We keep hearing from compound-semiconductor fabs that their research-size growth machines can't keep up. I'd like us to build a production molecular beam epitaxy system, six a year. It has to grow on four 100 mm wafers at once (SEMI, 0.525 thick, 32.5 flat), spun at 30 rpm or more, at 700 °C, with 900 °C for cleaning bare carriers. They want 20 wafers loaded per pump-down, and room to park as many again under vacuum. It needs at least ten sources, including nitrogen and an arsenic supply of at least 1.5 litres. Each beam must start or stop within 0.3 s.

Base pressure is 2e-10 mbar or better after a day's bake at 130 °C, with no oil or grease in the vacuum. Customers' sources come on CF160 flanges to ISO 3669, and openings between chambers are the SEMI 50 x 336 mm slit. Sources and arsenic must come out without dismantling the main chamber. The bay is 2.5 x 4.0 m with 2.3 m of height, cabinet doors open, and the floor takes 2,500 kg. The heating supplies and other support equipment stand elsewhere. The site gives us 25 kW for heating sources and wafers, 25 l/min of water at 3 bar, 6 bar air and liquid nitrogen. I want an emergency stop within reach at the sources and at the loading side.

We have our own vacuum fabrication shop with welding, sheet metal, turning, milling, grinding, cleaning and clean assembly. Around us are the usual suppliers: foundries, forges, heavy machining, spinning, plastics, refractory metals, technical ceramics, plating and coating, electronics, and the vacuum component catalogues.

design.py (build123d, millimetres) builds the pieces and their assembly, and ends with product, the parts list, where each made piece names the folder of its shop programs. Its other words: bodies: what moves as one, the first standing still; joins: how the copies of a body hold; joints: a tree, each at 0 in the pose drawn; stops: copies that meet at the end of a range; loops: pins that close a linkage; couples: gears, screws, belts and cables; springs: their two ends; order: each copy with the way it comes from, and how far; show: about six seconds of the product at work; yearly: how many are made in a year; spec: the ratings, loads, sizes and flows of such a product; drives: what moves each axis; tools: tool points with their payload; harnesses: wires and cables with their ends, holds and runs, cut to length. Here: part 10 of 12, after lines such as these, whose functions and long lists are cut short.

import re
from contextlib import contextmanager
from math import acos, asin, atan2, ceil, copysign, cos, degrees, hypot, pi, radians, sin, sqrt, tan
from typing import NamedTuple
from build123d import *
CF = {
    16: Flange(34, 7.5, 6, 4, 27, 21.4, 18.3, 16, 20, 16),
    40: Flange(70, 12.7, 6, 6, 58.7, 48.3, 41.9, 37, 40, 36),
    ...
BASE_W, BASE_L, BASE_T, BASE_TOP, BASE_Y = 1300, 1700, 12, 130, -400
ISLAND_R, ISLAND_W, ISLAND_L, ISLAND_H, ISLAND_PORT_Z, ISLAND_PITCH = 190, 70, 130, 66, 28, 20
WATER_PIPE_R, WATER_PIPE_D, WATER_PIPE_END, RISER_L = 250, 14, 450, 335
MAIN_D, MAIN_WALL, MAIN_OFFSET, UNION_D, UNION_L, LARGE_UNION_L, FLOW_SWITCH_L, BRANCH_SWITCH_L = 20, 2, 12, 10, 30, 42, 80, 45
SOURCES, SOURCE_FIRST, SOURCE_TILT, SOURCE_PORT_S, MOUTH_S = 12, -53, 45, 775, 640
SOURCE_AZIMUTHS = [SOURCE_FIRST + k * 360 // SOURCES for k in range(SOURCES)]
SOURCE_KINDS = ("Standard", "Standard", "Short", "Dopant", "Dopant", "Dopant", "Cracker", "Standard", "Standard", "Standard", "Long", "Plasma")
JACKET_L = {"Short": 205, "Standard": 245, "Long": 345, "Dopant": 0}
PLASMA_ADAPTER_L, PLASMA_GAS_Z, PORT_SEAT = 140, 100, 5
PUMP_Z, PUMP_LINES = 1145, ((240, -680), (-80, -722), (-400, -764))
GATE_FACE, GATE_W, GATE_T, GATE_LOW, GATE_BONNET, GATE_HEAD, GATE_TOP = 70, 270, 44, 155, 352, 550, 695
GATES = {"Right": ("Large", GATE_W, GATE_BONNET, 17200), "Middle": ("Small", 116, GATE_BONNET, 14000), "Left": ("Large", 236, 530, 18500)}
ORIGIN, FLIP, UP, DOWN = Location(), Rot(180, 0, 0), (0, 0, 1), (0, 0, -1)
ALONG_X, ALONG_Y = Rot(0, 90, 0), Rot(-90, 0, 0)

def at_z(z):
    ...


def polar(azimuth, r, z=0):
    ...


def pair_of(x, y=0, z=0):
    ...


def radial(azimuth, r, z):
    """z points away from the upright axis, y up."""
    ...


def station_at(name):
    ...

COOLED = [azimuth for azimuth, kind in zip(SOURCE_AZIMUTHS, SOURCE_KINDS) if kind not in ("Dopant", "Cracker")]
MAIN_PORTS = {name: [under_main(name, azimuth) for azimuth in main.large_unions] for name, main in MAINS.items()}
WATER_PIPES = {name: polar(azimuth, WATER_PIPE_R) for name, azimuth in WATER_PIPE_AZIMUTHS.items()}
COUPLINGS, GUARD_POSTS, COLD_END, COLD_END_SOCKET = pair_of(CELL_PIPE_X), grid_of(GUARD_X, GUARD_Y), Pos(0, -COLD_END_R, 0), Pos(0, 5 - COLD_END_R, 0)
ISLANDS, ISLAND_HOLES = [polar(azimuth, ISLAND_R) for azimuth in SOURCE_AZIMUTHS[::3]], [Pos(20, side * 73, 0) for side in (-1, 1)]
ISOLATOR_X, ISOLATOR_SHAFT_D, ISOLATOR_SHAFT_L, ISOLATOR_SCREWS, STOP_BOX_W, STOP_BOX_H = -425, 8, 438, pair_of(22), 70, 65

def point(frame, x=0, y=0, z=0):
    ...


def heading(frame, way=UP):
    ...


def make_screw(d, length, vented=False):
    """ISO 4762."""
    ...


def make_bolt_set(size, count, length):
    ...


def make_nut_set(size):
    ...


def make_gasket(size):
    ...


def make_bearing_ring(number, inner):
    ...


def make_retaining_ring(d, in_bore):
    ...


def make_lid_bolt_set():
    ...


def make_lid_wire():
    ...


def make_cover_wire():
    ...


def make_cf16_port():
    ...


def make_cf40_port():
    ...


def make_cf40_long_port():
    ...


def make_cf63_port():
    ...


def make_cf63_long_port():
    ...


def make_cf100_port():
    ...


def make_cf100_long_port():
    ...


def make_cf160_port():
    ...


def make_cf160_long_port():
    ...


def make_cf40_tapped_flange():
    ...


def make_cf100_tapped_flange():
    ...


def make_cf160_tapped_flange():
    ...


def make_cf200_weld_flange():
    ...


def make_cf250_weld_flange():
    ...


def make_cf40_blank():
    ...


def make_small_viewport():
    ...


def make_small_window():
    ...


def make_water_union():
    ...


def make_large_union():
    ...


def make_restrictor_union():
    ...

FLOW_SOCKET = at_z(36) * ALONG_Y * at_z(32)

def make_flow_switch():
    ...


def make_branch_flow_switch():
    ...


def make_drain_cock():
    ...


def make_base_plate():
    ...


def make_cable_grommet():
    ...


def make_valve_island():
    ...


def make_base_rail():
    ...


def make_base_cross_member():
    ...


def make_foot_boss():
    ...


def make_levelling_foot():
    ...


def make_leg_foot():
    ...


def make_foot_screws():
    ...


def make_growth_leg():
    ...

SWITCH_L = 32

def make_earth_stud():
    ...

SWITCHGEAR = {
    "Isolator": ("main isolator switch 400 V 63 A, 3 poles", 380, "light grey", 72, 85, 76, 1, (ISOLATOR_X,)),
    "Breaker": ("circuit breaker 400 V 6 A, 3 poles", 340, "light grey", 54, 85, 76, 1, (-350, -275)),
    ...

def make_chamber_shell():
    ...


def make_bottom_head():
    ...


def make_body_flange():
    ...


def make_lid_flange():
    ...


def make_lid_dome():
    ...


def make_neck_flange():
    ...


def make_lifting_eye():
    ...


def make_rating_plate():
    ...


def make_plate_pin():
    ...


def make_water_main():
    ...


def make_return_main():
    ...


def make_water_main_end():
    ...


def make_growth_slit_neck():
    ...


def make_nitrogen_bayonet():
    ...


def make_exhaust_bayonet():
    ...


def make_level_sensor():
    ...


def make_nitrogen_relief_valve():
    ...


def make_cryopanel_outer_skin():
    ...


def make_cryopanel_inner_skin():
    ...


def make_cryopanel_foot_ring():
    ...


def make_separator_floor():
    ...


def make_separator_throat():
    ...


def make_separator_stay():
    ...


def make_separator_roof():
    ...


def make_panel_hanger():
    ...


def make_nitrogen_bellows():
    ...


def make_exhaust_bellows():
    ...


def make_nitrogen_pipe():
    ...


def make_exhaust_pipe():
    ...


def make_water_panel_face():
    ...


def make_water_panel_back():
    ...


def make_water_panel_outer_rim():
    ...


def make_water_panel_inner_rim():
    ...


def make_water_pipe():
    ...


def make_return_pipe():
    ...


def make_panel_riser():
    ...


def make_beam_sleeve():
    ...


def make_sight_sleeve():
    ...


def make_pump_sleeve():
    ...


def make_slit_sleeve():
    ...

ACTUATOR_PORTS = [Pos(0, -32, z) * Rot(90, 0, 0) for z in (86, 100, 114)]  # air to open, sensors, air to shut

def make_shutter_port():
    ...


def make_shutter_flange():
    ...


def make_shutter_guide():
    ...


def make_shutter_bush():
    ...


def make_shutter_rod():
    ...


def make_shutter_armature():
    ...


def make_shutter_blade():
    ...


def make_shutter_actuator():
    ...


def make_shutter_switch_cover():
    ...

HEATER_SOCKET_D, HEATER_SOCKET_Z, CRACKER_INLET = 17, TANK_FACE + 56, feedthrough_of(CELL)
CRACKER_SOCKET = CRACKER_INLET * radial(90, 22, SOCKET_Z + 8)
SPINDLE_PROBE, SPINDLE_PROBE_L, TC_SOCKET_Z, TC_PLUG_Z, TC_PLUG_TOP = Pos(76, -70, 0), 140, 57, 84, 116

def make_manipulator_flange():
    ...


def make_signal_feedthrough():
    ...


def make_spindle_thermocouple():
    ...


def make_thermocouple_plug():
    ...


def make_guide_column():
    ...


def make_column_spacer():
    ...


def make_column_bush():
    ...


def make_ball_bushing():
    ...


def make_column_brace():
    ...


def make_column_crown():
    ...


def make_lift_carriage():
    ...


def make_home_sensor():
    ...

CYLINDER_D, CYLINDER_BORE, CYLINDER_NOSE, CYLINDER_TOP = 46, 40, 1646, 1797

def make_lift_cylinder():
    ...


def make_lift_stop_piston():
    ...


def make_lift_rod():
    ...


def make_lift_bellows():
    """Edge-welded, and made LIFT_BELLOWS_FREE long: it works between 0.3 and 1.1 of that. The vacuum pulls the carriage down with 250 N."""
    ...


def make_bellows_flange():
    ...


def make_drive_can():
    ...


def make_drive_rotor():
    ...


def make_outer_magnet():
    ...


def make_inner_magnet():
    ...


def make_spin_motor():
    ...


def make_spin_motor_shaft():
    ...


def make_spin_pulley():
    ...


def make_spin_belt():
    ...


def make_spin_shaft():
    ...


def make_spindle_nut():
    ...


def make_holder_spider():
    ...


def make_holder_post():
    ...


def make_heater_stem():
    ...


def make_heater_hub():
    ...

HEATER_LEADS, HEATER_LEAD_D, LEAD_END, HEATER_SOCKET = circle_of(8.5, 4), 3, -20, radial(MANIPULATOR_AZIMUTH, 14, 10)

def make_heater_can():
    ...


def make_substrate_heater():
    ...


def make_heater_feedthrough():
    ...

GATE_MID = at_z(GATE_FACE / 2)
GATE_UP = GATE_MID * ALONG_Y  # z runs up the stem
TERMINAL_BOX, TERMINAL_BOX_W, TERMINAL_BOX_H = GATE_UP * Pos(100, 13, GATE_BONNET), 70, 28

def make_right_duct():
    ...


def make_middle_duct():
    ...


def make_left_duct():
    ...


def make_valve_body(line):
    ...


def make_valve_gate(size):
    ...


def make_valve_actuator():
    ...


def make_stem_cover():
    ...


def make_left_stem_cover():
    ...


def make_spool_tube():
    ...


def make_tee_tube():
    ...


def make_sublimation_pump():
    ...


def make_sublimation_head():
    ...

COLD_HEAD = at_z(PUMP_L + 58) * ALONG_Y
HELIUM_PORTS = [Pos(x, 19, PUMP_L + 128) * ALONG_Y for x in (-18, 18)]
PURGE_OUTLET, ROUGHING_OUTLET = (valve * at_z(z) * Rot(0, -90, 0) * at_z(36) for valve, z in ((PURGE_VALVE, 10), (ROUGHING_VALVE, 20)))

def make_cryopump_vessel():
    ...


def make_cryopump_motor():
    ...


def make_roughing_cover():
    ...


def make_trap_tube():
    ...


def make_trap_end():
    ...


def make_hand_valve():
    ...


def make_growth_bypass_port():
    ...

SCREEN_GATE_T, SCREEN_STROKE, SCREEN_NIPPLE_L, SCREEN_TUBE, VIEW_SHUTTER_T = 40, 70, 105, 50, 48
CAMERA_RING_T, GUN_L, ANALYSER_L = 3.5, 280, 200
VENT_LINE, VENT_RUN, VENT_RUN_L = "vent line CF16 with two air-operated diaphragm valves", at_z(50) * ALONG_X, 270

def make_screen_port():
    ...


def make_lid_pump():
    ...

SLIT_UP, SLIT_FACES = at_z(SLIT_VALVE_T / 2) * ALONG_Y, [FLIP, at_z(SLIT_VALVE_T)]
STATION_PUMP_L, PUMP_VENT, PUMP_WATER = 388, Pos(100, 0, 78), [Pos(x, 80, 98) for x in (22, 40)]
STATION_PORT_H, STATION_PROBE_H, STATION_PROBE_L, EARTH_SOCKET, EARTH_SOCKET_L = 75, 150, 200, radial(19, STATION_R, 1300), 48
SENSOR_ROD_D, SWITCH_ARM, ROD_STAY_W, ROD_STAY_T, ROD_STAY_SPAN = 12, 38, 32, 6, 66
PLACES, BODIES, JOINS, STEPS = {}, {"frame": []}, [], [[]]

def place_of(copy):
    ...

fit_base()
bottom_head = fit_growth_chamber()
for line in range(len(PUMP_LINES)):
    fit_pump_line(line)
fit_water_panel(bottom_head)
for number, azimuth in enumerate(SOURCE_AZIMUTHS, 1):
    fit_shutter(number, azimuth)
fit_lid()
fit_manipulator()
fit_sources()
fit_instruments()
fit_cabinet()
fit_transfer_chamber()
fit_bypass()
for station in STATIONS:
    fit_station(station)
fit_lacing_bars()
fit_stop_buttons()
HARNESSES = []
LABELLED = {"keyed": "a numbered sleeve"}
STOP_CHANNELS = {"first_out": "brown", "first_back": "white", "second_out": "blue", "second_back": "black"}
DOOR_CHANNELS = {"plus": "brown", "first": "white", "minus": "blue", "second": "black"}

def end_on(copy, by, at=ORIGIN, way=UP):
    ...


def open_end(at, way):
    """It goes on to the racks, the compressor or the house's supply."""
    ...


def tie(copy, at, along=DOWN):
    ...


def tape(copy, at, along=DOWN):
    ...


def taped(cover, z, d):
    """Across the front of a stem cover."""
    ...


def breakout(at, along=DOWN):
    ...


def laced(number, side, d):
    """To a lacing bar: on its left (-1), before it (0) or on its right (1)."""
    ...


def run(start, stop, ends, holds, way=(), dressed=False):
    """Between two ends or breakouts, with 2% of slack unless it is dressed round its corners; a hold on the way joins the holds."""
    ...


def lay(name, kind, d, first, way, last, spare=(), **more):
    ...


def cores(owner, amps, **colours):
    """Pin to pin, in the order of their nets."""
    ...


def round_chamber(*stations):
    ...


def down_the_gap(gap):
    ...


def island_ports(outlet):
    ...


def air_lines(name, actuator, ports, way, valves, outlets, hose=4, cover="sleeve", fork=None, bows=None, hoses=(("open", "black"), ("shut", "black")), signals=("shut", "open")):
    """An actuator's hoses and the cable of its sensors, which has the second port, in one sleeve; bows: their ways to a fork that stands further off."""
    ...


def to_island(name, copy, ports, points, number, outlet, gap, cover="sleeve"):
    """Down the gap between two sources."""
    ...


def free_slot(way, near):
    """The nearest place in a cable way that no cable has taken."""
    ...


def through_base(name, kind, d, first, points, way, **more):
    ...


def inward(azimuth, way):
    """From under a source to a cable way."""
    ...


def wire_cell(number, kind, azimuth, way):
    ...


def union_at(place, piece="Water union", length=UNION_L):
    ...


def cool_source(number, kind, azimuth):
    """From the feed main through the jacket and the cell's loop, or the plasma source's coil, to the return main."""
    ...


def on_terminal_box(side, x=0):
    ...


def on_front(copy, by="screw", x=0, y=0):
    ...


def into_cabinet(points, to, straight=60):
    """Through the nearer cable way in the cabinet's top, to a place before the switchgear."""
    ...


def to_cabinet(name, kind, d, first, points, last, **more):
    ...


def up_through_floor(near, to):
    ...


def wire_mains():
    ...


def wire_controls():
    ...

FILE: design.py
def wire_island_bus():
    """The data come from the controller, the islands' 24 V from the safety relay."""
    ends = {"island": island_end(2, -1, "M12 5"), "data": on_front("Controller-1", x=-100, y=-12), "supply": on_front("Safety relay-1", x=36, y=-18)}
    slot = free_slot("floor", (350, 950, 100))
    holds = {"fork": breakout(point(slot, z=60), UP)}
    trunk = run("island", "fork", ends, holds, [(40, 270, 150), (150, 380, 140), (200, 480, 125), (280, 620, 30), (340, 900, 20), point(slot, z=-20)])
    runs, cables = [{"via": trunk, "cover": "sleeve"}], []
    for end, kind, pins, amps in (("data", "3x0.34 black bus cable", "145", 0.05), ("supply", "2x0.5 black control cable", "23", 1)):
        x, y, z = ends[end]["at"]
        runs.append(run("fork", end, ends, holds, [((3 * slot.position.X + x) / 4, slot.position.Y - 10, z - 15), (x, y + 90, z)]))
        cables.append({"kind": kind, "d": 4.5, "from": "island", "to": end, "cores": [[net, pin, str(pins.index(pin) + 1), colour, amps] for net, pin, _, colour, _ in BUS["cores"] if pin in pins]})
    HARNESSES.append({"name": "Island bus", "ends": ends, "holds": holds, "runs": runs, "cables": cables})


def wire_tower(number, name, top_cover, ways, fork, sleeve, join, way):
    """The three switches' leads meet at the fork, and the thermocouple's joins their sleeve further on."""
    leads = {
        "low": (end_on(f"Limit switch-{2 * number - 1}", "lead", Pos(SWITCH_ARM, 0, 0), DOWN), "green sensor", ("brown", "blue")),
        "home": (end_on(f"Home switch-{number}", "lead", Pos(SWITCH_ARM, 6, 0), DOWN), "green sensor", ("brown", "blue")),
        "top": (end_on(f"Limit switch-{2 * number}", "lead", Pos(SWITCH_ARM, 0, 0), DOWN), "black sensor", ("brown", "blue")),
        "TC": (end_on(f"Station thermocouple-{number}", "lead", at_z(STATION_PROBE_H)), "yellow thermocouple", ("yellow", "red")),
    }
    ends, holds, cables = {end: row[0] for end, row in leads.items()}, {"fork": fork, "join": join}, []
    runs = [{"via": run(end, "join" if end == "TC" else "fork", ends, holds, ways[end]), **({"cover": top_cover} if end == "top" else {})} for end in leads]
    for k, (end, (_, kind, colours)) in enumerate(leads.items()):
        pairs = [[f"{name} {end} {colour}", str(pin), str(2 * k + pin), colour, 0.01] for pin, colour in enumerate(colours, 1)]
        cables.append({"kind": f"2x0.14 {kind} cable", "d": 3, "from": end, "to": "inputs", "cores": pairs})
    ends["inputs"] = on_front("Controller-1", x=80 * number - 110, y=12) | {"pitch": 3.5}
    runs += [{"via": run(*stretch, ends, holds, points), "cover": "sleeve"} for stretch, points in ((("fork", "join"), sleeve), (("join", "inputs"), into_cabinet(way, ends["inputs"]["at"])))]
    HARNESSES.append({"name": f"{name} elevator switches", "ends": ends, "holds": holds, "runs": runs, "cables": cables})


# The racks (cell and substrate supplies, gauge controllers, RF generator), the chiller, the fore pump and the helium compressors stand apart:
# their lines end open, most of them under the base, where they go on below the clean room's raised floor.
# Supplies in the cabinet: 400 V, fused 3 x 16 A in the house, through the isolator and a breaker of 6 A each to 48 V 10 A for
# the drives and to 24 V 5 A for controller, pilots and switches. The safety relay has three zones:
#   either of the two stop buttons opens the contactor before the 48 V supply, takes the 24 V from pilot block, valve islands, gate
#     pilots and interlock board, and opens both channels of the stop line, on which the racks' contactors for all heaters, RF and gun hang
#   a cabinet door opens the contactor and cuts the pilot block: the lift's rod locks, the slit valves stay as they are
#   the lock's door takes the torque off its elevator's drive, whose brake closes
# The chambers have an earth lead of their own to the racks. Air 6 bar, cut to 1 bar for the shutters.
#   substrate heater: rack, two zones of 200 V 12.5 A, and a type C thermocouple, in one cable; the spindle's type K trips it
#   seven cells: a rack supply of 70 V 22 A each; three dopant cells 28 V 24 A each, the cracking zone 25 V 22 A; each has a
#     type C thermocouple to its supply's controller, which also trips on overheating
#   cracker's reservoir and valve: rack, 120 V 7 A and 2.5 A, a type K thermocouple each; plasma source: RF generator, 600 W, and nitrogen from a flow controller
#   shoulder, reach, two elevators with their brakes: servo drives 1 to 4, one hybrid cable each, 48 V 2 to 4 A
#   spin, needle: stepper drives 1 and 2, 0.5 A; the spin's home sensor: a controller input
#   lift: pilot block, a valve and hose each for main piston, stop piston and rod lock, and three reed switches
#   three slit valves: pilot block, two hoses and a sensor cable each; drives and pilot block hang on one bus
#   interlock board: 24 V 0.2 A; it feeds the slit valves' pilots, and releases the racks' heater supplies
#   twelve shutters, screen gate, viewport flap, two bypass valves, vent line: four valve islands on the base, two hoses and a sensor cable each;
#     the islands hang on one bus from the controller, with 24 V 1 A from the safety relay
#   flow switches in each source's return and in the common one: island inputs, 24 V; WATER_GOOD needs all nine
#   three gate valves: their own pilots on one chain of cable, 24 V 0.5 A from the safety relay, and one of hose; their position switches and
#     a bake thermocouple report through the terminal box and the trunk cable
#   electron gun: rack, 15 kV 0.1 mA, filament and coils 3 A; its camera 12 V 0.4 A
#   gauges, the flux gauge's stepper, analyser and level sensor: rack, 24 V to 2.5 A; lid pump 24 V 8 A; getter cartridge 24 V 4 A;
#     sublimation pump 8 V 50 A; the two ion pumps 5 kV; the lock's turbo-drag pump 48 V 4 A, whose
#     drive works its vent valve
#   elevators' position switches and the stations' thermocouples: controller inputs, 24 V; the lock door's switch: safety relay
#   cold heads: helium hoses, motor, heater and sensor cables from the compressors; a roughing and a purge hose each
# Water, 20 l/min at 3 bar: eight sources take 1.5 l/min each and the water panel 8; 12 kW warm it by 9 K.
# Liquid nitrogen: the house's jacketed lines plug into the bayonets on the lid.
for number, (azimuth, kind) in enumerate(zip(SOURCE_AZIMUTHS, SOURCE_KINDS), 1):
    island = number // 3 % len(ISLANDS)
    to_island(f"Shutter {number}", f"Shutter actuator-{number}", ACTUATOR_PORTS, [], island, (0, 2, 4)[number % 3], azimuth + 15 - 360 * (number == SOURCES))
    if kind in JACKET_L:
        wire_cell(number, kind, azimuth, "front" if number > 9 else "north" if 3 <= number <= 7 else "south")
    if azimuth in COOLED:
        cool_source(number, kind, azimuth)
to_island("Screen gate", "Screen valve body-1", [Pos(0, -CF[63].outside / 2, SCREEN_GATE_T / 2 + z) * Rot(90, 0, 0) for z in (-13, 0, 13)], round_chamber((-34, 660, 800)), 0, 3, -37, "grey sleeve")
to_island("Viewport flap", "Viewport shutter actuator-1", [Pos(x, -108, VIEW_SHUTTER_T / 2) * Rot(90, 0, 0) for x in (-14, 0, 14)], round_chamber((-2, 660, 820)), 0, 5, -7)
for number, side, way in ((1, -1, [(-235, 615, 1335), (-250, 635, 1200), (-290, 610, 900)]), (2, 1, [(-235, 810, 1360), (-260, 720, 1250), (-305, 625, 900)])):
    to_island(f"Bypass {number}", f"Bypass actuator-{number}", [radial(90 * side, 26, z) for z in (130, 143, 156)], way, 2, 2 * number - 1, 112 + 2 * number)
to_island("Vent line", "Vent actuator-1", [VENT_RUN * radial(-90, 22, z) for z in (157, 170, 183)], round_chamber((220, 850, 900), (207, 780, 760)), 3, 1, 204)


def island_end(number, side, by):
    return end_on(f"Valve island-{number % len(ISLANDS) + 1}", by, Pos(-15 if by == "fitting" else 15, side * ISLAND_L / 2, ISLAND_PORT_Z), (0, side, 0)) | LABELLED


BUS = {"cores": cores("Bus", 1, screen="grey", plus="red", minus="black", high="white", low="blue")}
for k in range(len(ISLANDS) - 1):
    lay(f"Air link {k + 1}", "black PU hose", 8, island_end(k, 1, "fitting"), round_chamber((SOURCE_FIRST + 90 * k + 45, 205, BASE_TOP + ISLAND_PORT_Z)), island_end(k + 1, -1, "fitting"))
    lay(f"Bus link {k + 1}", "5x0.34 black bus cable", 6, island_end(k + 2, 1, "M12 5"), round_chamber((SOURCE_FIRST + 90 * k + 225, 250, BASE_TOP + ISLAND_PORT_Z)), island_end(k + 3, -1, "M12 5"), **BUS)
lay("Air supply", "grey PU hose", 8, open_end((-700, -1330, 5), (0.4, 0.9, 0)), [(-660, -1270, 70), (-600, -1170, 142), (-488, -870, 136), (-321, -507, 136), (-120, -260, 150), (0, -220, 165)], island_end(0, -1, "fitting"))
wire_island_bus()
wire_mains()
wire_controls()
through_base("Chamber earth", "1x10 green-yellow earth cable", 6.5, end_on("Earth stud-1", "ring M6", at_z(6), (0, -1, 0)) | {"row": list(DOWN)}, [(-25, 160, 485), (-40, 145, 400)], "north",
             cores=[["PE", "1", "1", "green-yellow", 0]])

to_panel = union_at(MAIN_PORTS["feed"][0], "Restrictor union", LARGE_UNION_L)
supply, from_panel = (union_at(MAIN_PORTS[name][1], "Large union", LARGE_UNION_L) for name in ("feed", "return"))
panel_in, panel_out = (union_at(WATER_PIPES[name] * at_z(WATER_PIPE_END), "Large union", LARGE_UNION_L) for name in ("feed", "return"))
lay("Water to panel", "black PU hose", 16, to_panel, round_chamber((22, 583, 650), (22, 540, 480), (22, 430, 310), (22, 320, 280), (22, 258, 330)), panel_in)
lay("Water from panel", "black PU hose", 16, panel_out, round_chamber((264, 255, 330), (275, 290, 295), (284, 333, 335)), from_panel)
through_base("Water supply", "black PU hose", 16, supply, round_chamber((229, 585, 620), (229, 570, 400)), "front")
through_base("Water return", "black PU hose", 16, end_on("Flow switch-1", "fitting", at_z(FLOW_SWITCH_L)), round_chamber((226, 358, 320), (226, 460, 290)), "front")
lay("Flow switch", "3x0.25 black sensor cable", 4, end_on("Flow switch-1", "M12 4", FLOW_SOCKET) | LABELLED, round_chamber((209, 350, 415), (210, 355, 250), (218, 315, 170)), end_on("Valve island-4", "M8 4", island_ports(3)[1]) | LABELLED,
    cores=cores("Flow", 0.05, plus="brown", good="black", minus="blue"))

cracker, plasma = place_of("Cracker neck-1"), place_of("Plasma source-1")
through_base("Cracking zone", "grey hybrid cable", 10, end_on("Cracker power lead-1", "M23 6", CRACKER_SOCKET) | {"amps": 28, "mm2": 4},
             [point(cracker, -165, -15, 50), point(cracker, -165, -100, 75), *round_chamber((108, 380, 420), (105, 240, 320))], "north", amps=22)
through_base("Cracker reservoir and valve", "grey hybrid cable", 8, end_on("Reservoir heater-1", "M17 9", COLD_END_SOCKET * at_z(HEATER_SOCKET_Z)) | LABELLED,
             [*(point(cracker, *at) for at in ((10, 215, 250), (80, 200, 275), (120, 110, 280), (135, 0, 270))), *inward(142, "north")], "north", amps=7)
through_base("Plasma power", "black coax", 10, end_on("Plasma source-1", "BNC", Pos(0, -165, 40), (0, -1, 0)), round_chamber((275, 520, 395), (260, 510, 335), (245, 550, 305)), "front", amps=3.5)
through_base("Plasma gas", "grey stainless hose", 6, end_on("Plasma source-1", "fitting", at_z(PLASMA_GAS_Z)), [point(plasma, -20, 0, 150), point(plasma, -85, -20, 150), *round_chamber((262, 690, 410), (245, 640, 360))], "front")

# Instruments and pumps: name, cable, diameter, amps, copy, plug, socket, way round the chamber, the gap that it goes down, and its cable way
for name, kind, d, amps, copy, plug, socket, way, gap, cable_way in (
    ("Flux gauge", "black gauge cable", 8, 1.2, "Flux gauge-1", "M17 12", Pos(0, -134.5, 30) * Rot(90, 0, 0), [(27, 660, 880), (25, 700, 760)], 23, "south"),
    ("Electron gun", "black high voltage cable", 14, 3, "Electron gun-1", "lead", radial(-90, 25, GUN_L + 15), [(149, 908, 1060), (153, 870, 900), (163, 800, 740)], 171, "north"),
    ("Gas analyser", "black data cable", 7, 2.5, "Gas analyser-1", "M12 5", at_z(ANALYSER_L), [(238, 765, 725)], 236, "front"),
    ("Ion gauge", "blue gauge cable", 8, 0.7, "Ion gauge-1", "M17 7", at_z(70), [(169, 800, 1175), (172, 815, 1080), (176, 780, 880), (174, 740, 740)], 173, "south"),
    ("Level sensor", "black sensor cable", 6, 0.05, "Level sensor-1", "M12 4", at_z(44), [(175, 525, 1655), (178, 590, 1630), (181, 630, 1420), (182, 640, 1100), (179, 690, 830)], 174, "south"),
    ("Lid pump", "black heater cable", 7, 8, "Lid pump-1", "M12 power 4", at_z(62), [(112, 475, 1655), (115, 560, 1640), (118, 630, 1440), (119, 640, 1100), (119, 660, 850)], 113, "north"),
    ("Left duct gauge", "black gauge cable", 6, 0.1, "Duct gauge-2", "M12 8", at_z(78), [(212, 790, 1265), (216, 840, 1170), (227, 900, 1000), (233, 850, 840)], 233, "front"),
):
    through_base(name, kind, d, end_on(copy, plug, socket), [*round_chamber(*way), *down_the_gap(gap), *inward(gap + 10 * (170 < gap < 200), cable_way)], cable_way, amps=amps)

SERVO = {"U": "brown", "V": "black", "W": "grey", "earth": "green-yellow", "data": "white 0.25 mm2", "data_return": "blue 0.25 mm2"}
BRAKE, STEPPER_CORES = {"brake": "red 0.5 mm2", "brake_return": "violet 0.5 mm2"}, {"A": "black", "A_return": "green", "B": "red", "B_return": "blue"}
PROXIMITY, MOTOR_SOCKET_Y = {"plus": "brown", "signal": "black", "minus": "blue"}, -20


def from_lock_leg(side, d):
    return [laced(3, side, d), (635 - 12 * side, 1425, 735), (490 - 12 * side, 1300, 735), (420 - 12 * side, 1175, 725)]


def behind_lock(side, d):
    """Down between door and gauge."""
    gap = station_at("lock") * polar(117 + 2 * side, 228)
    return [point(gap, -25, -15 * (side < 1), 1415), point(gap, z=1300), point(gap, z=1000), *from_lock_leg(side, d)]


def from_storage_leg(side, d):
    return [(-725 + 12 * side, 1485, 980), laced(5, side, d), (-655 + 12 * side, 1445, 735), (-560 + 12 * side, 1300, 725), (-400 + 12 * side, 1160, 715)]


def on_pump(azimuth):
    return tape("Lock pump-1", point(station_at("lock") * polar(azimuth, 70.2, 580)))


def behind_chamber(lane, d):
    """Five lanes over the lid's back, to the two lacing bars on the wall."""
    return [*round_chamber((75 + lane, 300, 1520), (73 + 2 * lane, 480, 1440), (66 + 1.5 * lane, 620, 1410), (59 + 1.5 * lane, 655, 1280)), laced(1 + lane // 3, lane % 3 - 1, d)]


def across_to_cabinet(lane, d):
    return [*behind_chamber(lane, d), (335 - 12 * lane, 560, 940), (345 - 10 * lane, 720, 800), (385 - 10 * lane, 1040, 720)]


for name, number, side, way in (("Shoulder motor", 2, -1, [(-150, 1340, 700), (-320, 1190, 710)]), ("Reach motor", 1, 1, [(150, 1225, 700), (300, 1160, 710)])):
    to_cabinet(name, "4x0.75 black servo cable", 9, end_on(f"Robot encoder-{number}", "lead", Pos(side * 54, 0, 240), (side, 0, 0)), way, on_front(f"Servo drive-{number + 1}", y=MOTOR_SOCKET_Y), cores=cores(name, 2, **SERVO))
over_bracket = tie("Lid bracket-2", point(place_of("Lid bracket-2"), 0, 60, 54.7), heading(place_of("Lid bracket-2"), (0, 1, 0)))
for number, (name, way) in enumerate((
    ("Lock", [(1102, 1206, 1515), (1065, 1212, 1458), (980, 1270, 1438), (840, 1362, 1435), over_bracket, *behind_lock(0, 9)]),
    ("Storage", [(-900, 1538, 1525), (-835, 1520, 1490), (-778, 1488, 1420), (-762, 1482, 1200), *from_storage_leg(0, 9)]),
), 1):
    motor = end_on(f"Elevator motor-{number}", "lead", Pos(0, -29, 235), (0, -1, 0))
    to_cabinet(f"{name} elevator motor", "4x0.75 black servo cable", 9, motor, way, on_front(f"Servo drive-{3 * number - 2}", y=MOTOR_SOCKET_Y), cores=cores(f"{name} elevator", 2, **SERVO, **BRAKE))
wire_tower(1, "Lock", "sleeve", {
    "low": [(712, 1103, 1670), (750, 1098, 1668), (792, 1120, 1650)],
    "home": [(768, 1132, 1665)],
    "top": [(822, 1138, 1800), (812, 1132, 1700)],
    "TC": [(780, 1085, 1622), (735, 1088, 1645), (672, 1112, 1648), (624, 1135, 1620), (626, 1145, 1578), (655, 1160, 1550), (670, 1205, 1530), (668, 1265, 1485), (678, 1320, 1438)],
}, breakout((803, 1132, 1610)), [tie("Sensor rod-2", point(place_of("Sensor rod-2"), 11, 0, 180)), (820, 1145, 1490), (858, 1205, 1445), (845, 1285, 1425), (775, 1330, 1415), (705, 1335, 1418)], breakout((675, 1368, 1422), (-0.5, 0.87, 0)), behind_lock(1, 8))
wire_tower(2, "Storage", "grey conduit 10", {
    "low": [(-660, 1535, 1635), (-700, 1495, 1530)],
    "home": [(-598, 1580, 1645), (-680, 1510, 1530)],
    "top": [(-678, 1565, 1790), (-712, 1505, 1590)],
    "TC": [(-560, 1830, 1630), (-640, 1805, 1620), (-705, 1735, 1555), (-700, 1655, 1530), (-668, 1590, 1535), (-678, 1535, 1505), (-695, 1490, 1420), (-725, 1470, 1350)],
}, breakout((-735, 1470, 1420)), [], breakout((-738, 1468, 1300)), from_storage_leg(-1, 8))
lay("Wrist strap lead", "grey earthing cable", 3, end_on("Earthing socket-1", "lead", at_z(EARTH_SOCKET_L)), [(1032, 1324, 1280), (1046, 1328, 1210), (1042, 1326, 1137)], open_end((1032, 1322, 1070), UP), amps=0.001)
to_cabinet("Lock door switch", "4x0.25 yellow sensor cable", 4.5, end_on("Door switch-3", "lead", at_z(-SWITCH_L), DOWN), [(972, 1288, 975), (965, 1305, 915), (860, 1395, 890), (740, 1450, 900), (680, 1450, 890), *from_lock_leg(-1, 4.5)],
           on_front("Safety relay-1", x=-36, y=18), cores=cores("Lock door", 0.02, **DOOR_CHANNELS))
for number, (name, way) in enumerate((
    ("Source stop", [*round_chamber((48, 605, 1052), (50, 640, 1000)), (395, 600, 940), (385, 740, 800), (400, 1040, 720)]),
    ("Lock stop", [(672, 1472, 748), (620, 1455, 705), (515, 1305, 690), (440, 1180, 705)]),
), 1):
    contacts = end_on(f"Stop button box-{number}", "lead", Pos(STOP_BOX_W / 2, 0, -33), (1, 0, 0))
    to_cabinet(f"{name} button", "4x0.5 yellow control cable", 6, contacts, way, on_front("Safety relay-1", x=-36, y=18 * (1 - number)), cores=cores(name, 0.03, **STOP_CHANNELS))
SLIT_PORTS = [SLIT_UP * Pos(x, 0, -210) * FLIP for x in (-15, 0, 15)]
PILOT_PORTS = [[Pos(x, y, SWITCHGEAR["Pilot block"][5]) for y in (-15, 0, 15)] for x in (-25, 0, 25, 50)]

for number, (name, way) in enumerate((("Growth", [(-10, 735, 780), (-90, 820, 720), (-300, 1030, 720)]), ("Lock", [(500, 1215, 780), (440, 1150, 730)]), ("Storage", [(-398, 1520, 770), (-380, 1330, 740), (-360, 1190, 725)])), 1):
    air_lines(f"{name} slit", f"Slit valve body-{number}", SLIT_PORTS, into_cabinet(way, point(place_of("Pilot block-1") * PILOT_PORTS[number][1]), 140), "Pilot block-1", PILOT_PORTS[number], 6)
lift_way = into_cabinet([(-5, 400, 1465), (80, 530, 1425), *across_to_cabinet(4, 14)[2:]], point(place_of("Pilot block-1") * PILOT_PORTS[0][1]), 140)
lift_ports = [radial(azimuth, CYLINDER_D / 2, z) for azimuth, z in ((0, 1752), (60, 1705), (0, 1783), (60, 1657))]
air_lines("Lift", "Lift cylinder-1", lift_ports, lift_way, "Pilot block-1", [*PILOT_PORTS[0], Pos(-12, 0, 0) * PILOT_PORTS[0][0]], 6, fork=breakout((5, 245, 1600), (0, 0.6, -0.8)),
          bows={"stop piston": [(22, 157, 1755), (42, 190, 1690)], "sense": [(-55, 195, 1690)], "main piston": [(17, 162, 1770), (30, 195, 1695)], "rod lock": [(-50, 175, 1660)]},
          hoses=(("stop piston", "black"), ("main piston", "red"), ("rod lock", "black")), signals=("low", "middle", "high"))
to_cabinet("Spin motor", "4x0.25 black robot cable", 6, end_on("Spin motor-1", "lead", Pos(0, -21, -30), (0, -1, 0)), [(-80, -115, 1532), (-160, -55, 1545), (-175, 60, 1545), (-105, 170, 1530), (10, 215, 1522), *across_to_cabinet(3, 6)],
           on_front("Stepper drive-1", y=MOTOR_SOCKET_Y), cores=cores("Spin", 0.5, **STEPPER_CORES))
to_cabinet("Home sensor", "3x0.14 black robot cable", 3.2, end_on("Home sensor-1", "lead", Pos(0, -13, 6), (0, -1, 0)), [(65, 70, 1588), (130, 120, 1610), (115, 225, 1580), *across_to_cabinet(2, 3.2)],
           on_front("Controller-1", x=-95, y=12), cores=cores("Home", 0.02, **PROXIMITY))
needle_top = place_of("Needle drive-1") * at_z(105)
to_cabinet("Needle motor", "4x0.25 black motor cable", 6, end_on("Needle drive-1", "lead", at_z(105)), [point(needle_top, z=50), (-560, 860, 790), (-410, 1050, 720)],
           on_front("Stepper drive-2", y=MOTOR_SOCKET_Y), cores=cores("Needle", 0.5, **STEPPER_CORES))
zones = cores("Substrate", 12.5, inner="brown", inner_return="blue", outer="black", outer_return="grey") + [[f"Substrate TC {net}", pin, pin, f"{colour} 0.5 mm2", 0.001] for net, pin, colour in (("plus", "5", "white"), ("minus", "6", "red"))]
through_base("Substrate heater", "4x2.5 black flex hybrid cable", 10.5, end_on("Heater feedthrough-1", "M17 7", HEATER_SOCKET) | {"amps": 14, "mm2": 2.5},
             [*round_chamber((46, 140, 1668), (62, 255, 1620), (70, 330, 1525)), *behind_chamber(1, 10.5)[1:], *round_chamber((56, 650, 880)), *down_the_gap(55), *inward(55, "north")], "north", cores=zones)
through_base("Spindle thermocouple", "2x0.25 black thermocouple cable", 4, end_on("Thermocouple plug-1", "lead", at_z(TC_PLUG_TOP)),
             [(98, 15, 1642), (85, 70, 1640), (85, 170, 1600), *round_chamber((68, 330, 1510)), *behind_chamber(0, 4)[1:], *round_chamber((54, 650, 880)), *down_the_gap(53), *inward(53, "north")], "north",
             cores=cores("Spindle TC", 0.001, plus="yellow", minus="red"))

# Gauges and pumps of the transfer chamber and the stations: their cables go down to the floor behind the cabinet
for name, kind, d, amps, first, way in (
    ("Transfer gauge", "black gauge cable", 8, 0.7, end_on("Ion gauge-2", "M17 7", at_z(70)), [(-122, 1920, 1100), (-100, 1820, 950), (-25, 1600, 935), laced(6, 0, 8), (-15, 1578, 600)]),
    ("Lock gauge", "black gauge cable", 8, 0.7, end_on("Ion gauge-3", "M17 7", at_z(70)), [(462, 1575, 965), (495, 1530, 915), (600, 1420, 915), laced(4, 0, 8), (594, 1389, 600)]),
    ("Storage gauge", "black gauge cable", 8, 0.7, end_on("Ion gauge-4", "M17 7", at_z(70)), [(-582, 1245, 965), (-600, 1300, 915), (-650, 1435, 915), laced(5, 1, 8), (-660, 1420, 600)]),
    ("Getter cartridge", "black heater cable", 7, 4, end_on("Getter base-1", "M12 power 4", at_z(-34), DOWN), [(380, 1255, 600), (340, 1260, 300)]),
    ("Storage pump", "black high voltage cable", 9, 0.1, end_on("Ion pump-2", "lead", at_z(STATION_PUMP_L + 22)), [(-600, 1700, 250)]),
    ("Transfer pump", "black high voltage cable", 9, 0.1, end_on("Ion pump-1", "lead", at_z(STATION_PUMP_L + 22)), [(160, 1350, 250)]),
):
    lay(name, kind, d, first, way, open_end((*way[-1][:2], 20), UP), amps=amps)

GATE_AIR = [GATE_UP * place * ALONG_Y for place in pair_of(15, 33, GATE_HEAD + 15)]
PILOT_PLUG, SWITCH_PLUG = GATE_MID * Pos(112, GATE_HEAD + 22, -8), GATE_UP * Pos(-44, -38, GATE_TOP - 62)
for k, (x, y) in enumerate(PUMP_LINES[:-1]):
    lay(f"Pilot link {k + 1}", "grey control cable", 4, end_on(f"Valve actuator-{k + 1}", "lead", SWITCH_PLUG, (-1, 0, 0)), [(x - 75, y - 73, 1765), (x - 105, y - 73, 1690), (x - 145, y - 71, 1665), (x - 180, y - 69, 1708)],
        end_on(f"Valve actuator-{k + 2}", "lead", PILOT_PLUG, (1, 0, 0)), amps=0.5)
    inlet, outlet = end_on(f"Valve actuator-{k + 1}", "fitting", GATE_AIR[0]), end_on(f"Valve actuator-{k + 2}", "fitting", GATE_AIR[1])
    lay(f"Air to gate {k + 1}", "white PU hose", 6, outlet, [(end["at"][0] + side, end["at"][1] + 55, end["at"][2] - 5) for end, side in ((outlet, 30), (inlet, -30))], inlet)
through_base("Air to gate 3", "white PU hose", 6, end_on("Valve actuator-3", "fitting", GATE_AIR[0]), [(-425, -715, 1700), (-480, -700, 1500), (-545, -690, 1150), (-520, -680, 850), *down_the_gap(234)], "front")
gate_supply = on_front("Safety relay-1", x=36)
lay("Pilot supply", "black control cable", 5, end_on("Valve actuator-3", "lead", SWITCH_PLUG, (-1, 0, 0)),
    [(-490, -845, 1750), (-525, -860, 1620), (-560, -880, 1400), (-580, -900, 900), (-660, -910, 300), (-690, -860, 50), (-700, -700, 4), (-700, 420, 4), (-560, 560, 4), (0, 720, 4), (280, 900, 15),
     *up_through_floor((300, 950, 100), gate_supply["at"])], gate_supply, amps=0.5)
REPORT_PLUG = SWITCH_PLUG * at_z(-11)
for k, (line, colour, way) in enumerate((
    ("Right", "white", [(168, -760, 1740), (152, -770, 1690), (185, -770, 1665), taped("Stem cover-2", 1657, 3), (312, -752, 1645)]),
    ("Left", "white", [(-472, -845, 1745), (-492, -854, 1700), (-465, -856, 1678), taped("Left stem cover-2", 1675, 3), (-250, -835, 1668), taped("Stem cover-4", 1670, 3), (70, -790, 1645), taped("Stem cover-2", 1640, 3), (308, -755, 1628)]),
    ("Middle", "black", [(-150, -806, 1740), (-165, -830, 1690), (-130, -826, 1655), (-50, -812, 1632), (31, -802, 1613), (170, -772, 1620), taped("Stem cover-2", 1623, 3), (304, -758, 1611)]),
)):
    inlet = end_on("Right valve body-1", "lead", TERMINAL_BOX * Pos(-28, 17 - 15 * k, TERMINAL_BOX_H))
    lay(f"{line} gate switches", f"{colour} sensor cable", 3, end_on(f"Valve actuator-{list(GATES).index(line) + 1}", "lead", REPORT_PLUG, (-1, 0, 0)), [*way, (*inlet["at"][:2], 1570)], inlet, amps=0.02)
lay("Gate bake thermocouple", "white thermocouple cable", 2.5, end_on("Left valve body-1", "lead", Pos(-100, 200, (GATE_FACE + GATE_T) / 2)),
    [(-485, -850, 1345), taped("Left stem cover-2", 1345, 2.5), (-250, -835, 1342), taped("Stem cover-4", 1348, 2.5), (20, -805, 1342), (140, -772, 1334), taped("Stem cover-2", 1336, 2.5), (310, -762, 1335),
     tape("Right valve body-1", (355, -738.5, 1335), (1, 0, 0)), (388, -725, 1338), (385, -690, 1350), tape("Right valve body-1", (362, -691.5, 1400), UP), (362, -645, 1480)],
    on_terminal_box(90, -22), amps=0.001)
lay("Vent nitrogen", "grey stainless hose", 8, end_on("Vent line-1", "fitting", VENT_RUN * at_z(VENT_RUN_L)), [(-597, -728, 1080), (-635, -760, 950), (-700, -860, 300), (-745, -930, 45), (-752, -1060, 6)], open_end((-752, -1330, 5), (0, 1, 0)))

# The lock's pump: its lines go down beside the post
for name, kind, d, first, way in (
    ("Water to lock pump", "grey PU hose", 10, end_on("Lock pump-1", "fitting", PUMP_WATER[0]), [(768, 1148, 735), (722, 1158, 665), on_pump(215), (705, 1192, 480), (735, 1200, 410), (748, 1210, 270), (722, 1265, 130)]),
    ("Water from lock pump", "grey PU hose", 10, end_on("Lock pump-1", "fitting", PUMP_WATER[1]), [(785, 1148, 730), (738, 1150, 660), on_pump(225), (718, 1186, 475), (752, 1202, 410), (765, 1220, 270), (738, 1268, 130)]),
    ("Lock foreline", "black vacuum hose", 16, end_on("Lock pump-1", "fitting", at_z(STATION_PUMP_L + 22)), [(748, 1236, 410), (715, 1275, 320), (705, 1285, 200)]),
    ("Lock pump", "black power cable", 7, end_on("Lock pump-1", "lead", Pos(55, 0, STATION_PUMP_L + 24)), [(795, 1245, 420), (765, 1285, 340), (758, 1293, 200)]),
):
    lay(name, kind, d, first, way, open_end((*way[-1][:2], 20), UP), **({} if "hose" in kind else {"amps": 4}))
lay("Lock vent valve", "black control cable", 7, end_on("Lock pump-1", "lead", Pos(105, 0, STATION_PUMP_L), DOWN), [(862, 1235, 640)], end_on("Lock pump-1", "lead", PUMP_VENT * at_z(18)), amps=0.2)
lay("Lock nitrogen", "black PU hose", 6, end_on("Lock pump-1", "fitting", PUMP_VENT * at_z(-18), DOWN), [(856, 1240, 870), (845, 1290, 875), (810, 1345, 800), (790, 1370, 600)], open_end((788, 1372, 20), UP))
lay("Sublimation pump", "black power cable", 16, end_on("Sublimation head-1", "lead", Pos(-40, 0, 53), (-1, 0, 0)), [(-520, -1024, 1520), (-575, -1024, 1400), (-600, -1024, 900), (-700, -1030, 300), (-770, -1080, 40), (-780, -1200, 10)],
    open_end((-780, -1330, 9), (0, 1, 0)), amps=50)

for name, port, to_floor, drape in zip(("supply", "return"), HELIUM_PORTS, (
    [(222, -1378, 1090), (222, -1400, 1010), (215, -1392, 915), (170, -1362, 820), (125, -1365, 620), (125, -1385, 350), (125, -1410, 90), (125, -1520, 12)],
    [(250, -1350, 1090), (170, -1275, 975), (150, -1307, 847), (150, -1363, 726), (150, -1391, 620), (150, -1405, 350), (150, -1425, 90), (150, -1530, 12)],
), (
    [(-420, -1580, 1075), (-425, -1400, 1010), (-425, -1220, 890), (-425, -1050, 745), (-425, -850, 715), (-400, -680, 660), (-395, -590, 450)],
    [(-382, -1580, 1080), (-385, -1400, 1030), (-385, -1220, 925), (-385, -1090, 765), (-385, -950, 715), (-375, -700, 665), (-375, -600, 450)],
)):
    lay(f"Helium {name} 1", "black helium hose", 16, end_on("Cryopump vessel-1", "fitting", port, DOWN), to_floor, open_end((to_floor[-1][0], -1630, 9), (0, 1, 0)))
    through_base(f"Helium {name} 2", "black helium hose", 16, end_on("Cryopump vessel-2", "fitting", port, DOWN), drape, "front")
for number, y in ((1, -1285), (2, -1450)):
    for name, kind, d, outlet, aside in (("roughing", "black vacuum hose", 16, ROUGHING_OUTLET, 90), ("purge", "grey PU hose", 6, PURGE_OUTLET, 115)):
        first = end_on(f"Cryopump vessel-{number}", "fitting", outlet)
        x, start, z = first["at"]
        lay(f"Cryopump {name} {number}", kind, d, first, [(x - aside + 25, start + 12, z - 25), (x - aside, start + 45, z - 170), (x - aside, y, 300)], open_end((x - aside, y, 20), UP))
spare_turns = [point(Pos(232, -1258, 0) * radial(-27, 0, 990) * polar(turn, 40, turn / 45)) for turn in range(180, 901, 45)]
for number, coil in ((1, spare_turns), (2, [])):
    sensor = end_on(f"Cryopump vessel-{number}", "lead", COLD_HEAD * at_z(-62), DOWN)
    x, y, _ = sensor["at"]
    drop = [(x - 5, y - 24, 700), (x - 30, y - 64, 300), (x - 30, y - 94, 50), (x - 30, y - 184, 5)]
    lay(f"Cold head sensor {number}", "green sensor cable", 4, sensor, drop, open_end((x - 30, y - 344, 3), (0, 1, 0)), coil, amps=0.1)

SLOPE = (0, 0.7, -0.7)
lay("Gauge trunk", "black gauge cable", 18, open_end((130, -1365, 1675), SLOPE), [(110, -1263, 1565), (100, -1169, 1445), (90, -1063, 1345), (80, -941, 1300), (72, -809, 1352), (70, -710, 1436), (95, -620, 1490), (200, -580, 1508), (300, -580, 1511), (338, -625, 1511)],
    on_terminal_box(90), amps=1)
lay("Valve bake heater", "black heater cable", 16, open_end((125, -1372, 1640), SLOPE), [(100, -1265, 1520), (82, -1165, 1410), (75, -1050, 1305), (70, -940, 1255), (48, -850, 1245)],
    end_on("Middle valve body-1", "lead", Pos(118, 100, (GATE_FACE + GATE_T) / 2)), amps=3)
lay("Valve bake thermocouple", "yellow thermocouple cable", 4, open_end((145, -1372, 1622), SLOPE), [(118, -1250, 1485), (100, -1115, 1338), (95, -1060, 1295), (92, -1000, 1268), (88, -909, 1272), (52, -825, 1270)],
    end_on("Middle valve body-1", "lead", Pos(125, 125, (GATE_FACE + GATE_T) / 2)), amps=0.001)
for name, colour, x, rise in (("Cold head motor", "white", -10, 0), ("Cold head heater", "red", 10, 22)):
    lay(name, f"{colour} power cable", 5, open_end((165 + x, -1375, 1665 + rise / 2), SLOPE), [(180 + x, -1290 + rise, 1575 + rise / 2), (215 + x, -1222 + rise, 1490), (232 + x, -1245 + rise, 1430), (240 + x, -1285, 1390)],
        end_on("Cryopump vessel-1", "lead", COLD_HEAD * Pos(x, 0, 214)), amps=1)
    socket = end_on("Cryopump vessel-2", "lead", COLD_HEAD * Pos(0, x, 214))
    left, y, z = socket["at"]
    lay(f"Left {name.lower()}", f"{colour} power cable", 5, socket, [(left - 20, y, z + 40), (left - 80, y, z + 20), (left - 140, y, 1000), (left - 170, y, 90), (left - 170, y - 80, 5)], open_end((left - 170 + x, y - 300, 3), (0, 1, 0)), amps=1)
lay("Duct gauge", "black gauge cable", 13, on_terminal_box(0, 17), [(425, -680, 1495), (490, -625, 1420), (520, -575, 1340), (490, -558, 1282)],
    end_on("Duct gauge-1", "lead", at_z(78)), amps=0.1)
lay("Screen camera", "green camera cable", 4, end_on("Screen camera-1", "lead", Pos(-39, -70, 10), (-1, 0, 0)), [(645, -490, 1075), (640, -514, 820), (640, -560, 545), (645, -650, 380), (690, -740, 60), (700, -830, 4)], open_end((700, -1250, 3), (0, 1, 0)), amps=0.4)
lay("Screen fibre", "brown fibre", 3, end_on("Screen camera-1", "lead", Pos(-26, -178, 12), (0, -1, 0)), [(674, -440, 850), (670, -455, 600), (690, -520, 250), (712, -600, 40), (715, -720, 3)], open_end((715, -1250, 2), (0, 1, 0)))


def copies(name, piece):
    return [place * piece for place in PLACES[name]]


if __name__ == "__main__":
    assembly = Compound(children=[
        *copies("Base plate", make_base_plate()),  # Base plate
        *copies("Base rail", make_base_rail()),  # Base rail
        *copies("Base cross member", make_base_cross_member()),  # Base cross member
        *copies("Foot boss", make_foot_boss()),  # Foot boss
        *copies("Levelling foot", make_levelling_foot()),  # Levelling foot
        *copies("Cable grommet", make_cable_grommet()),  # Cable grommet
        *copies("Valve island", make_valve_island()),  # Valve island
        *copies("Chamber shell", make_chamber_shell()),  # Chamber shell
        *copies("Body flange", make_body_flange()),  # Body flange
        *copies("Bottom head", make_bottom_head()),  # Bottom head
        *copies("Water main", make_water_main()),  # Water main
        *copies("Water union", make_water_union()),  # Water union
        *copies("Restrictor union", make_restrictor_union()),  # Restrictor union
        *copies("Large union", make_large_union()),  # Large union
        *copies("Water main end", make_water_main_end()),  # Water main end
        *copies("CF160 port", make_cf160_port()),  # CF160 port
        *copies("Shutter port", make_shutter_port()),  # Shutter port
        *copies("CF100 tapped flange", make_cf100_tapped_flange()),  # CF100 tapped flange
        *copies("CF100 port", make_cf100_port()),  # CF100 port
        *copies("Screen port", make_screen_port()),  # Screen port
        *copies("CF63 port", make_cf63_port()),  # CF63 port
        *copies("CF40 port", make_cf40_port()),  # CF40 port
        *copies("Growth bypass port", make_growth_bypass_port()),  # Growth bypass port
        *copies("CF40 tapped flange", make_cf40_tapped_flange()),  # CF40 tapped flange
        *copies("Right duct", make_right_duct()),  # Right duct
        *copies("CF200 weld flange", make_cf200_weld_flange()),  # CF200 weld flange
        *copies("CF16 port", make_cf16_port()),  # CF16 port
        *copies("Middle duct", make_middle_duct()),  # Middle duct
        *copies("Left duct", make_left_duct()),  # Left duct
        *copies("Growth slit neck", make_growth_slit_neck()),  # Growth slit neck
        *copies("Earth stud", make_earth_stud()),  # Earth stud
        *copies("Rating plate", make_rating_plate()),  # Rating plate
        *copies("Plate pin", make_plate_pin()),  # Plate pin
        *copies("Growth leg", make_growth_leg()),  # Growth leg
        *copies("Return main", make_return_main()),  # Return main
        *copies("Branch flow switch", make_branch_flow_switch()),  # Branch flow switch
        *copies("Flow switch", make_flow_switch()),  # Flow switch
        *copies("Leg foot", make_leg_foot()),  # Leg foot
        *copies("CF63 gasket", make_gasket(63)),  # CF63 gasket
        *copies("Small viewport", make_small_viewport()),  # Small viewport
        *copies("Small window", make_small_window()),  # Small window
        *copies("CF63 bolts 4 x M8x30", make_bolt_set(63, 4, 30)),  # CF63 bolts 4 x M8x30
        *copies("Foot screws", make_foot_screws()),  # Foot screws
        *copies("CF200 gasket", make_gasket(200)),  # CF200 gasket
        *copies("Right valve body", make_valve_body("Right")),  # Right valve body
        *copies("Large valve gate", make_valve_gate("Large")),  # Large valve gate
        *copies("Valve actuator", make_valve_actuator()),  # Valve actuator
        *copies("CF200 bolts 12 x M8x35", make_bolt_set(200, 12, 35)),  # CF200 bolts 12 x M8x35
        *copies("Stem cover", make_stem_cover()),  # Stem cover
        *copies("Screw M4x12", make_screw(4, 12)),  # Screw M4x12
        *copies("Spool tube", make_spool_tube()),  # Spool tube
        *copies("CF250 weld flange", make_cf250_weld_flange()),  # CF250 weld flange
        *copies("CF250 gasket", make_gasket(250)),  # CF250 gasket
        *copies("Cryopump vessel", make_cryopump_vessel()),  # Cryopump vessel
        *copies("Cryopump motor", make_cryopump_motor()),  # Cryopump motor
        *copies("CF250 bolts 16 x M8x60", make_bolt_set(250, 16, 60)),  # CF250 bolts 16 x M8x60
        *copies("CF250 nut set", make_nut_set(250)),  # CF250 nut set
        *copies("Middle valve body", make_valve_body("Middle")),  # Middle valve body
        *copies("Small valve gate", make_valve_gate("Small")),  # Small valve gate
        *copies("Roughing cover", make_roughing_cover()),  # Roughing cover
        *copies("Trap tube", make_trap_tube()),  # Trap tube
        *copies("Trap end", make_trap_end()),  # Trap end
        *copies("CF40 gasket", make_gasket(40)),  # CF40 gasket
        *copies("Hand valve", make_hand_valve()),  # Hand valve
        *copies("CF40 bolts 3 x M6x20", make_bolt_set(40, 3, 20)),  # CF40 bolts 3 x M6x20
        *copies("CF40 blank", make_cf40_blank()),  # CF40 blank
        *copies("CF40 bolts 6 x M6x20", make_bolt_set(40, 6, 20)),  # CF40 bolts 6 x M6x20
        *copies("Left valve body", make_valve_body("Left")),  # Left valve body
        *copies("Left stem cover", make_left_stem_cover()),  # Left stem cover
        *copies("Tee tube", make_tee_tube()),  # Tee tube
        *copies("CF100 gasket", make_gasket(100)),  # CF100 gasket
        *copies("Sublimation pump", make_sublimation_pump()),  # Sublimation pump
        *copies("Sublimation head", make_sublimation_head()),  # Sublimation head
        *copies("CF100 bolts 16 x M8x30", make_bolt_set(100, 16, 30)),  # CF100 bolts 16 x M8x30
        *copies("Water panel back", make_water_panel_back()),  # Water panel back
        *copies("Water pipe", make_water_pipe()),  # Water pipe
        *copies("Return pipe", make_return_pipe()),  # Return pipe
        *copies("Panel riser", make_panel_riser()),  # Panel riser
        *copies("Water panel inner rim", make_water_panel_inner_rim()),  # Water panel inner rim
        *copies("Water panel outer rim", make_water_panel_outer_rim()),  # Water panel outer rim
        *copies("Water panel face", make_water_panel_face()),  # Water panel face
        *copies("Beam sleeve", make_beam_sleeve()),  # Beam sleeve
        *copies("Drain cock", make_drain_cock()),  # Drain cock
        *copies("Shutter flange", make_shutter_flange()),  # Shutter flange
        *copies("Shutter guide", make_shutter_guide()),  # Shutter guide
        *copies("Shutter rod", make_shutter_rod()),  # Shutter rod
        *copies("Shutter armature", make_shutter_armature()),  # Shutter armature
        *copies("Shutter bush", make_shutter_bush()),  # Shutter bush
        *copies("Shutter blade", make_shutter_blade()),  # Shutter blade
        *copies("Molybdenum screw M4x12", make_screw(4, 12, vented=True)),  # Molybdenum screw M4x12
        *copies("Shutter actuator", make_shutter_actuator()),  # Shutter actuator
        *copies("Shutter switch cover", make_shutter_switch_cover()),  # Shutter switch cover
        *copies("Lid wire", make_lid_wire()),  # Lid wire
        *copies("Lid flange", make_lid_flange()),  # Lid flange
        *copies("Lid dome", make_lid_dome()),  # Lid dome
        *copies("Neck flange", make_neck_flange()),  # Neck flange
        *copies("Lifting eye", make_lifting_eye()),  # Lifting eye
        *copies("CF100 long port", make_cf100_long_port()),  # CF100 long port
        *copies("CF63 long port", make_cf63_long_port()),  # CF63 long port
        *copies("CF40 long port", make_cf40_long_port()),  # CF40 long port
        *copies("CF160 long port", make_cf160_long_port()),  # CF160 long port
        *copies("CF160 tapped flange", make_cf160_tapped_flange()),  # CF160 tapped flange
        *copies("Cryopanel foot ring", make_cryopanel_foot_ring()),  # Cryopanel foot ring
        *copies("Cryopanel inner skin", make_cryopanel_inner_skin()),  # Cryopanel inner skin
        *copies("Separator floor", make_separator_floor()),  # Separator floor
        *copies("Separator throat", make_separator_throat()),  # Separator throat
        *copies("Separator stay", make_separator_stay()),  # Separator stay
        *copies("Cryopanel outer skin", make_cryopanel_outer_skin()),  # Cryopanel outer skin
        *copies("Separator roof", make_separator_roof()),  # Separator roof
        *copies("Sight sleeve", make_sight_sleeve()),  # Sight sleeve
        *copies("Pump sleeve", make_pump_sleeve()),  # Pump sleeve
        *copies("Slit sleeve", make_slit_sleeve()),  # Slit sleeve
        *copies("Panel hanger", make_panel_hanger()),  # Panel hanger
        *copies("Nitrogen bellows", make_nitrogen_bellows()),  # Nitrogen bellows
        *copies("Nitrogen pipe", make_nitrogen_pipe()),  # Nitrogen pipe
        *copies("Exhaust bellows", make_exhaust_bellows()),  # Exhaust bellows
        *copies("Exhaust pipe", make_exhaust_pipe()),  # Exhaust pipe
        *copies("Nitrogen bayonet", make_nitrogen_bayonet()),  # Nitrogen bayonet
        *copies("Exhaust bayonet", make_exhaust_bayonet()),  # Exhaust bayonet
        *copies("Level sensor", make_level_sensor()),  # Level sensor
        *copies("Nitrogen relief valve", make_nitrogen_relief_valve()),  # Nitrogen relief valve
        *copies("Lid bolt set", make_lid_bolt_set()),  # Lid bolt set
        *copies("CF160 gasket", make_gasket(160)),  # CF160 gasket
        *copies("Lid pump", make_lid_pump()),  # Lid pump
        *copies("CF160 bolts 10 x M8x35", make_bolt_set(160, 10, 35)),  # CF160 bolts 10 x M8x35
        *copies("Cover wire", make_cover_wire()),  # Cover wire
        *copies("Manipulator flange", make_manipulator_flange()),  # Manipulator flange
        *copies("Signal feedthrough", make_signal_feedthrough()),  # Signal feedthrough
        *copies("Spindle thermocouple", make_spindle_thermocouple()),  # Spindle thermocouple
        *copies("Thermocouple plug", make_thermocouple_plug()),  # Thermocouple plug
        *copies("Lift bellows", make_lift_bellows()),  # Lift bellows
        *copies("Lift carriage", make_lift_carriage()),  # Lift carriage
        *copies("Bellows flange", make_bellows_flange()),  # Bellows flange
        *copies("Column bush", make_column_bush()),  # Column bush
        *copies("Ball bushing", make_ball_bushing()),  # Ball bushing
        *copies("Spin motor", make_spin_motor()),  # Spin motor
        *copies("Spin motor shaft", make_spin_motor_shaft()),  # Spin motor shaft
        *copies("Screw M3x14", make_screw(3, 14)),  # Screw M3x14
        *copies("Spin pulley", make_spin_pulley()),  # Spin pulley
        *copies("Drive can", make_drive_can()),  # Drive can
        *copies("Heater stem", make_heater_stem()),  # Heater stem
        *copies("Heater feedthrough", make_heater_feedthrough()),  # Heater feedthrough
        *copies("Spin shaft", make_spin_shaft()),  # Spin shaft
        *copies("Bearing 6805 inner", make_bearing_ring("6805", True)),  # Bearing 6805 inner
        *copies("Bearing 6805 outer", make_bearing_ring("6805", False)),  # Bearing 6805 outer
        *copies("Inner magnet", make_inner_magnet()),  # Inner magnet
        *copies("Shaft ring 25", make_retaining_ring(25, False)),  # Shaft ring 25
        *copies("Bore ring 37", make_retaining_ring(37, True)),  # Bore ring 37
        *copies("Vented screw M6x20", make_screw(6, 20, vented=True)),  # Vented screw M6x20
        *copies("Holder spider", make_holder_spider()),  # Holder spider
        *copies("Spindle nut", make_spindle_nut()),  # Spindle nut
        *copies("Heater hub", make_heater_hub()),  # Heater hub
        *copies("Heater can", make_heater_can()),  # Heater can
        *copies("Substrate heater", make_substrate_heater()),  # Substrate heater
        *copies("Drive rotor", make_drive_rotor()),  # Drive rotor
        *copies("Bearing 6808 inner", make_bearing_ring("6808", True)),  # Bearing 6808 inner
        *copies("Bearing 6808 outer", make_bearing_ring("6808", False)),  # Bearing 6808 outer
        *copies("Outer magnet", make_outer_magnet()),  # Outer magnet
        *copies("Shaft ring 40", make_retaining_ring(40, False)),  # Shaft ring 40
        *copies("Home sensor", make_home_sensor()),  # Home sensor
        *copies("Spin belt", make_spin_belt()),  # Spin belt
        *copies("Guide column", make_guide_column()),  # Guide column
        *copies("Column brace", make_column_brace()),  # Column brace
        *copies("Column spacer", make_column_spacer()),  # Column spacer
        *copies("Lift cylinder", make_lift_cylinder()),  # Lift cylinder
        *copies("Lift rod", make_lift_rod()),  # Lift rod
        *copies("Lift stop piston", make_lift_stop_piston()),  # Lift stop piston
        *copies("Column crown", make_column_crown()),  # Column crown
        *copies("Screw M8x20", make_screw(8, 20)),  # Screw M8x20
        *copies("Screw M5x16", make_screw(5, 16)),  # Screw M5x16
        *copies("Holder post", make_holder_post()),  # Holder post
